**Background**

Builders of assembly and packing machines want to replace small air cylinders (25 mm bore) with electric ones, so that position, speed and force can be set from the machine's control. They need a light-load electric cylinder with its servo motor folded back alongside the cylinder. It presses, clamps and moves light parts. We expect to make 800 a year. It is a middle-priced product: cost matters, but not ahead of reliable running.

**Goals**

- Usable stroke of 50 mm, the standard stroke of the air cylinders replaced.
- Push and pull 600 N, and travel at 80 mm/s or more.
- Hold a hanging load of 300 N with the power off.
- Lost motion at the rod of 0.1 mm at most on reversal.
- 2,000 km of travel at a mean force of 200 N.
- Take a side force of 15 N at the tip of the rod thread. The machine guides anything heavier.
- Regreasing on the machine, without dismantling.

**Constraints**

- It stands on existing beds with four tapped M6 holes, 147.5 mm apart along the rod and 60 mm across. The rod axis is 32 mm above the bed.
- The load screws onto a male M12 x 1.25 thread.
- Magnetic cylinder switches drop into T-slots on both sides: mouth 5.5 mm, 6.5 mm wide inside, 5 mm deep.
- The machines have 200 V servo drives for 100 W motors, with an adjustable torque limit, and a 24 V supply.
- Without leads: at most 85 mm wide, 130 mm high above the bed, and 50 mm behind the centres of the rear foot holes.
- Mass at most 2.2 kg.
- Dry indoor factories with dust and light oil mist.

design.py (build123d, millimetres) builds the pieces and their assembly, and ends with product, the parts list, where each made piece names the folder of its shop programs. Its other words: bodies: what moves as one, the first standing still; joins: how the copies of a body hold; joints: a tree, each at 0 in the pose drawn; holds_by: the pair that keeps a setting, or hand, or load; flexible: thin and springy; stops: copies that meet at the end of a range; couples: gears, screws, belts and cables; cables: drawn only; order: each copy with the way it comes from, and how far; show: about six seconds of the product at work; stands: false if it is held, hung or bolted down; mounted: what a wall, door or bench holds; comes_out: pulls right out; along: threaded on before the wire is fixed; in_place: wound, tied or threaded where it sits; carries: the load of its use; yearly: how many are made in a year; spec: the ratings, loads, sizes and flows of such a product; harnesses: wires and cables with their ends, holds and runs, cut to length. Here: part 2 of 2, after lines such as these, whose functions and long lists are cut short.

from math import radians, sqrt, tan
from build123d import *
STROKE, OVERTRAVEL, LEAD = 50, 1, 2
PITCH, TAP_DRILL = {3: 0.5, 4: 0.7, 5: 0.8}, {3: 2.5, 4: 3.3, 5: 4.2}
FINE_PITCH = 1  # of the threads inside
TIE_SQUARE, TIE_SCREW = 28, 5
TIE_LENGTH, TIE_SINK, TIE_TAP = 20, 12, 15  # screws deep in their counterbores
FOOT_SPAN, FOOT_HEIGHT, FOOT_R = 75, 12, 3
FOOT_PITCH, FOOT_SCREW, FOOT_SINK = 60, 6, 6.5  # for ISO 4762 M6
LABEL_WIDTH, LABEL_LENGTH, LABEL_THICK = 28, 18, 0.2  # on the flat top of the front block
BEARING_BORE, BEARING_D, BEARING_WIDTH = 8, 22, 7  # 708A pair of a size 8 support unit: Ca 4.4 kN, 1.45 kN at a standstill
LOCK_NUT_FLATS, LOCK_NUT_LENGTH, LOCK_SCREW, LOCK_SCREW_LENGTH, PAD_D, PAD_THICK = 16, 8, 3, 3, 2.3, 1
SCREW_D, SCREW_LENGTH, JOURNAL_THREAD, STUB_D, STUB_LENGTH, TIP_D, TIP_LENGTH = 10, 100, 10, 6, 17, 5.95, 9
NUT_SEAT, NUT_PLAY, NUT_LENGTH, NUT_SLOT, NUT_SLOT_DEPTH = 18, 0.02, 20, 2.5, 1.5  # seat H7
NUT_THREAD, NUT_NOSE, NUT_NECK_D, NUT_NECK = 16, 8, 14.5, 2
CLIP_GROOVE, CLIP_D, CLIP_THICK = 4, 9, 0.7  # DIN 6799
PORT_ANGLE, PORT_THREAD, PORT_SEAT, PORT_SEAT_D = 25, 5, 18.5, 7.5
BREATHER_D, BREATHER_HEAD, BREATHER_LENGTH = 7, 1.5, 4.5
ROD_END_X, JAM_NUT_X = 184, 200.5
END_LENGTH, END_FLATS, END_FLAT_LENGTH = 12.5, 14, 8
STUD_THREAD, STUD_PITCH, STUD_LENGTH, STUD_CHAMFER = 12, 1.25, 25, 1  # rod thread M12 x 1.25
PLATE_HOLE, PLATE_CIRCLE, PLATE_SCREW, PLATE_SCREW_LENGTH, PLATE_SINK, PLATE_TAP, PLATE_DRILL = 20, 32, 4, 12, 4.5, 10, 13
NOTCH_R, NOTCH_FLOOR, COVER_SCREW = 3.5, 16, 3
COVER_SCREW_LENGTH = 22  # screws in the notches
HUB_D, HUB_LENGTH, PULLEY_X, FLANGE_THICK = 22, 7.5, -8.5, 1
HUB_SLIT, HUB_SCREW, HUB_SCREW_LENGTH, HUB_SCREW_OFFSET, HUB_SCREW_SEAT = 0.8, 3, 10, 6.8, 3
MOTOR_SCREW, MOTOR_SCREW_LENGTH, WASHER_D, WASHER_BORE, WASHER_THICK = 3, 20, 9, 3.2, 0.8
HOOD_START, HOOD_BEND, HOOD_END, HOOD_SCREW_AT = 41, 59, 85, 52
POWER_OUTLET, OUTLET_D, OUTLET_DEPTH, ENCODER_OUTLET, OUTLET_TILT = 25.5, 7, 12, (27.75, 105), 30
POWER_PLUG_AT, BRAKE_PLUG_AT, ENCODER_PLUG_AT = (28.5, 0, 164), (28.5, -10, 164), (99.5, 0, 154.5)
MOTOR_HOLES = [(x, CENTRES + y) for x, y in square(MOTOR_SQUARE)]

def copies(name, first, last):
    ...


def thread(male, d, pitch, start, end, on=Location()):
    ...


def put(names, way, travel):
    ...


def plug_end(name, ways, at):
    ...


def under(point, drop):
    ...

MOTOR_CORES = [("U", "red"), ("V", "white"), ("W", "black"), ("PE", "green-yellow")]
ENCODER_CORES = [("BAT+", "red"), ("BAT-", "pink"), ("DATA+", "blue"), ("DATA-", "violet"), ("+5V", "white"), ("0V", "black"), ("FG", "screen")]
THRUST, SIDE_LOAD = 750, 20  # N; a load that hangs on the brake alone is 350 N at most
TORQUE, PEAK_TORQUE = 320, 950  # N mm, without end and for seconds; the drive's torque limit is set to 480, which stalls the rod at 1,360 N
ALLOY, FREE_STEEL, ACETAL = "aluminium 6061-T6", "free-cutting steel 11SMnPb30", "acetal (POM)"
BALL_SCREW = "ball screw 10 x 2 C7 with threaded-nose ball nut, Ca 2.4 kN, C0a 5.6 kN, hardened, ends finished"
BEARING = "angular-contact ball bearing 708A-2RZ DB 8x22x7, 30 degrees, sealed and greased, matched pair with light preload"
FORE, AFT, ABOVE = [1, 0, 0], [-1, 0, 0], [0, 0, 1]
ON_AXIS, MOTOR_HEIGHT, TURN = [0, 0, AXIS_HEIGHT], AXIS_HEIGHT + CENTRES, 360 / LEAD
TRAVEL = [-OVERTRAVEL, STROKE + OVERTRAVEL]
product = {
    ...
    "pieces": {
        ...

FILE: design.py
        "Ball screw": {"bought": BALL_SCREW, "material": "steel", "finish": "steel", "threads": [thread(True, BEARING_BORE, FINE_PITCH, PULLEY_X, PULLEY_X + JOURNAL_THREAD)]},
        "Ball nut": {"bought": BALL_SCREW, "material": "steel", "finish": "steel", "threads": [thread(True, NUT_THREAD, FINE_PITCH, NUT_LENGTH + NUT_NECK, NUT_LENGTH + NUT_NOSE)]},
        "Bearing outer ring": {"bought": BEARING, "material": "steel", "finish": "steel"},
        "Bearing inner ring": {"bought": BEARING, "material": "steel", "finish": "steel"},
        "Belt": {"bought": "toothed belt 168-3M-9", "material": "rubber CR", "finish": "black rubber"},
        "Rod bush": {"bought": "oil-impregnated sintered bronze bush 16x20x30", "material": "sintered bronze", "finish": "bronze"},
        "Rod seal": {"bought": "rod seal with outward scraper lip (wiper) 16x22x4/5.5 NBR", "material": "rubber NBR", "finish": "black rubber"},
        "Breather": {"bought": f"breather plug M{PORT_THREAD} with sintered filter, flat slotted head", "material": "sintered bronze", "finish": "bronze",
                     "threads": [thread(True, PORT_THREAD, PITCH[PORT_THREAD], 0, -BREATHER_LENGTH)]},
        "Guide ring": {"bought": "split piston guide ring 25x22x5", "material": ACETAL, "finish": "#d8c690 plastic", "flexible": True},
        "Magnet": {"bought": "split piston magnet ring 24x21x4, rubber-bonded ferrite", "material": "magnet", "finish": "dark grey plastic", "flexible": True},
        "Clip": {"bought": f"DIN6799 {CLIP_GROOVE}"},
        "Jam nut": {"bought": f"ISO4035 M{STUD_THREAD}x{STUD_PITCH}", "finish": "nickel"},
        "Barrel screw": {"bought": f"ISO4762 M{TIE_SCREW}x{TIE_LENGTH}"},
        "Plate screw": {"bought": f"ISO4762 M{PLATE_SCREW}x{PLATE_SCREW_LENGTH}"},
        "Motor screw": {"bought": f"ISO4762 M{MOTOR_SCREW}x{MOTOR_SCREW_LENGTH}", "finish": "zinc steel"},
        "Motor nut": {"bought": f"ISO10511 M{MOTOR_SCREW}"},
        "Washer": {"bought": "large washer 3.2x9x0.8, ISO 7093", "material": "steel", "finish": "zinc steel"},
        "Cover screw": {"bought": f"ISO4762 M{COVER_SCREW}x{COVER_SCREW_LENGTH}"},
        "Warning label": {"bought": f"self-adhesive label {LABEL_WIDTH}x{LABEL_LENGTH}x{LABEL_THICK}, printed black on yellow: LOAD CAN FALL if the belt breaks. Machine must prop or catch it before anyone reaches under it.",
                          "material": "polyester (PET)", "finish": "#f4c20d plastic"},
        "Hub screw": {"bought": f"ISO4762 M{HUB_SCREW}x{HUB_SCREW_LENGTH}"},
        "Lock pad": {"bought": f"brass set piece {PAD_D}x{PAD_THICK}", "material": "brass", "finish": "brass"},
        "Lock screw": {"bought": f"ISO4026 M{LOCK_SCREW}x{LOCK_SCREW_LENGTH}"},
        **{f"{name} plug": {"bought": f"latching plug, 4.2 pitch, {ways} ways", "material": "PA6", "finish": "#bdbdae plastic"} for name, ways in (("Power", 4), ("Brake", 2), ("Encoder", 9))},
    },
    "bodies": {
        "frame": ["Rear block-1"],
        "motor shaft": ["Motor shaft-1", "Motor pulley-1", "Hub screw-1"],
        "screw": ["Ball screw-1", *copies("Bearing inner ring", 1, 2), "Collar-1", "Spacer-1", "Lock nut-1", "Lock pad-1", "Lock screw-1", "Wear ring-1", "Clip-1", "Screw pulley-1", "Hub screw-2"],
        "rod": ["Ball nut-1", "Piston-1", "Magnet-1", *copies("Guide ring", 1, 2), *copies("Guide shoe", 1, 2), "Rod-1", "Rod end-1"],
        "jam nut": ["Jam nut-1"],
    },
    "joins": [
        ["Rod bush-1", "Front block-1", "press"], ["Front bumper-1", "Front block-1", "glue"], ["Rear bumper-1", "Rear block-1", "glue"], ["Magnet-1", "Piston-1", "glue"], ["Warning label-1", "Front block-1", "glue"],
        ["Motor pulley-1", "Motor shaft-1", "clamp"], ["Screw pulley-1", "Ball screw-1", "clamp"],
        ["Ball nut-1", "Piston-1", "glue"], ["Rod-1", "Piston-1", "glue"], ["Rod end-1", "Rod-1", "glue"], ["Bearing retainer-1", "Rear block-1", "glue"],  # thread-locking compound, which set screws and cap screws in tapped holes get too
    ],
    "joints": [
        {"name": "motor", "type": "hinge", "on": "frame", "moves": "motor shaft", "at": [0, 0, MOTOR_HEIGHT], "axis": AFT, "range": [TURN * mm for mm in TRAVEL], "holds_by": ["Servo motor-1", "Motor shaft-1"]},
        {"name": "screw", "type": "hinge", "on": "frame", "moves": "screw", "at": ON_AXIS, "axis": AFT},
        {"name": "stroke", "type": "slide", "on": "frame", "moves": "rod", "at": ON_AXIS, "axis": FORE, "range": TRAVEL},
        {"name": "jam nut", "type": "screw", "on": "rod", "moves": "jam nut", "at": ON_AXIS, "axis": FORE, "pitch": STUD_PITCH, "comes_out": True,
         "range": [360 * (ROD_END_X + END_LENGTH + mm - JAM_NUT_X) / STUD_PITCH for mm in (0, STUD_LENGTH)]},
    ],
    "couples": [
        {"follows": "screw", "drive": "motor", "between": ["Screw pulley-1", "Motor pulley-1"], "belt": "Belt-1"},
        {"follows": "stroke", "drive": "screw", "ratio": 1 / TURN, "between": ["Ball nut-1", "Ball screw-1"]},
    ],
    "stops": [
        {"joint": "stroke", "at": TRAVEL[0], "between": ["Piston-1", "Rear bumper-1"]},
        {"joint": "stroke", "at": TRAVEL[1], "between": ["Piston-1", "Front bumper-1"]},
    ],
    "order": [
        {"put": ["Rear block-1"]},
        put(["Bearing outer ring-2", "Bearing inner ring-2"], AFT, 28),
        put(["Bearing outer ring-1", "Bearing inner ring-1"], AFT, 20),
        put(["Bearing retainer-1"], AFT, 12),
        put(["Rear bumper-1"], FORE, 10),
        {"group": "spindle", "steps": [
            {"put": ["Piston-1"]}, put(["Guide ring-1"], AFT, 20), put(["Magnet-1"], FORE, 16), put(["Guide ring-2"], FORE, 10),
            put(["Ball screw-1", "Ball nut-1"], AFT, 110), put(["Collar-1"], AFT, 55), put(["Wear ring-1"], FORE, 15), put(["Clip-1"], [0, -1, 0], 10),
            put(["Rod-1"], FORE, 80), put(["Rod end-1"], FORE, 20)]},  # spanners on the flats of piston and rod end tighten both of the rod's threads at once
        put(["@spindle"], FORE, 60),
        put(["Spacer-1"], AFT, 38),
        put(["Lock nut-1"], AFT, 30),
        put(["Lock pad-1"], ABOVE, 10),
        put(["Lock screw-1"], ABOVE, 10),
        put(["Guide shoe-1"], ABOVE, 10),
        put(["Guide shoe-2"], [0, 0, -1], 10),
        put(["Barrel-1"], FORE, 205),
        put(copies("Barrel screw", 1, 4), AFT, 35),
        put(["Breather-1"], [0, 1, tan(radians(PORT_ANGLE))], 10),
        {"group": "front", "steps": [{"put": ["Front block-1"]}, put(["Rod seal-1"], AFT, 45),  # folded to enter its groove
                                     put(["Rod bush-1"], AFT, 35), put(["Front bumper-1"], AFT, 10)]},
        put(["@front"], FORE, 90),  # a fitting cone on the stud leads the seal over the flats
        put(copies("Barrel screw", 5, 8), FORE, 35),
        put(["Jam nut-1"], FORE, 25),
        put(["Motor plate-1"], AFT, 30),
        put(copies("Plate screw", 1, 4), AFT, 20),
        put(["Servo motor-1", "Motor shaft-1"], FORE, 30),
        *[{"put": [f"Motor screw-{k}"], "path": [[MOTOR_SCREW_LENGTH + 2, 0, 0], [0, y, 0]]} for k, (y, _) in enumerate(MOTOR_HOLES, 1)],
        put(copies("Washer", 1, 4), AFT, 20),
        put(copies("Motor nut", 1, 4), AFT, 20),
        put(["Motor pulley-1", "Screw pulley-1"], AFT, 25),
        put(copies("Hub screw", 1, 2), [0, -1, 0], 15),
        {"put": ["Belt-1"], "in_place": "wound"},  # an endless belt, hooked over the flanged pulley and slid onto the plain one
        put(["Belt cover-1"], AFT, 25),
        put(copies("Cover screw", 1, 4), AFT, 35),
        put(["Warning label-1"], ABOVE, 10),
        put(["Power plug-1", "Brake plug-1", "Encoder plug-1"], ABOVE, 10),  # crimped on the motor's leads, which alone hold them
    ],
    "harnesses": [  # supply, earth, fuse and overload protection come from the servo drive, through the plugs
        {"name": "Motor lead",
         "ends": {"motor": {"on": "Servo motor-1", "by": "lead", "at": [HOOD_START + OUTLET_DEPTH, 0, MOTOR_HEIGHT + POWER_OUTLET], "out": AFT},
                  "power": plug_end("Power", "2x2", POWER_PLUG_AT), "brake": plug_end("Brake", "2x1", BRAKE_PLUG_AT)},
         "holds": {"outlet": {"by": "Servo motor-1", "at": [HOOD_START + 2, 0, MOTOR_HEIGHT + POWER_OUTLET], "along": AFT}, "fork": {"at": under(POWER_PLUG_AT, 7), "along": ABOVE}},
         "runs": [{"via": ["motor", OUTLET_DEPTH - 2, "outlet", 54, under(POWER_PLUG_AT, 40), under(POWER_PLUG_AT, 24), "fork"], "cover": "sleeve", "dressed": True}, ["fork", 7, "power"], ["fork", 14, "brake"]],
         "wires": [*[[net, f"power.{k}", f"motor.{k}", f"AWG20 600 V {colour}", 1.1] for k, (net, colour) in enumerate(MOTOR_CORES, 1)],
                   *[[net, f"brake.{k}", f"motor.{k + 4}", "AWG24 yellow", 0.3] for k, net in enumerate(("BRAKE+", "BRAKE-"), 1)]]},
        {"name": "Encoder lead",
         "ends": {"encoder": {"on": "Servo motor-1", "by": "lead", "at": [ENCODER_OUTLET[1], 0, MOTOR_HEIGHT + ENCODER_OUTLET[0]], "out": [-tan(radians(OUTLET_TILT)), 0, 1]},
                  "plug": plug_end("Encoder", "3x3", ENCODER_PLUG_AT)},
         "holds": {"boot": {"at": under(ENCODER_PLUG_AT, 13), "along": ABOVE}},
         "runs": [{"via": ["encoder", 29, under(ENCODER_PLUG_AT, 26), "boot"], "dressed": True}, {"via": ["boot", 13, "plug"], "cover": "shrink"}],
         "cables": [{"kind": "6x0.14 screened cable", "d": 5, "from": "encoder", "to": "plug", "cores": [[net, str(k), str(k), colour, 0.1] for k, (net, colour) in enumerate(ENCODER_CORES, 1)]}]},
    ],
    "show": [{"move": {"motor": TURN * STROKE}, "seconds": 3}, {"move": {"motor": 0}, "seconds": 3}],
    "stands": False,
    "mounted": ["Rear block-1", "Front block-1"],
    "carries": [{"on": ["Rod end-1"], "newtons": THRUST, "way": AFT}],
    "spec": {
        "size": [256, FOOT_SPAN, None], "grams": 1800, "volts": 200, "watts": 100,
        "mates": [["Rod end-1", "rod thread M12x1.25"], ["Front block-1", f"holes {FOOT_PITCH}"], ["Rear block-1", f"holes {FOOT_PITCH}"], ["Barrel-1", "slot for drop-in cylinder switches"]],
        "work": [{"drive": "motor", "by": "motor", "out": "stroke", "travel": STROKE, "newtons": THRUST, "rated": TORQUE}],
        "loads": [{"on": "Rod end-1", "newtons": THRUST, "way": FORE}, {"on": "Rod end-1", "newtons": SIDE_LOAD, "way": [0, 0, -1]}, {"joint": "motor", "newton_metres": PEAK_TORQUE / 1000}],
    },
}
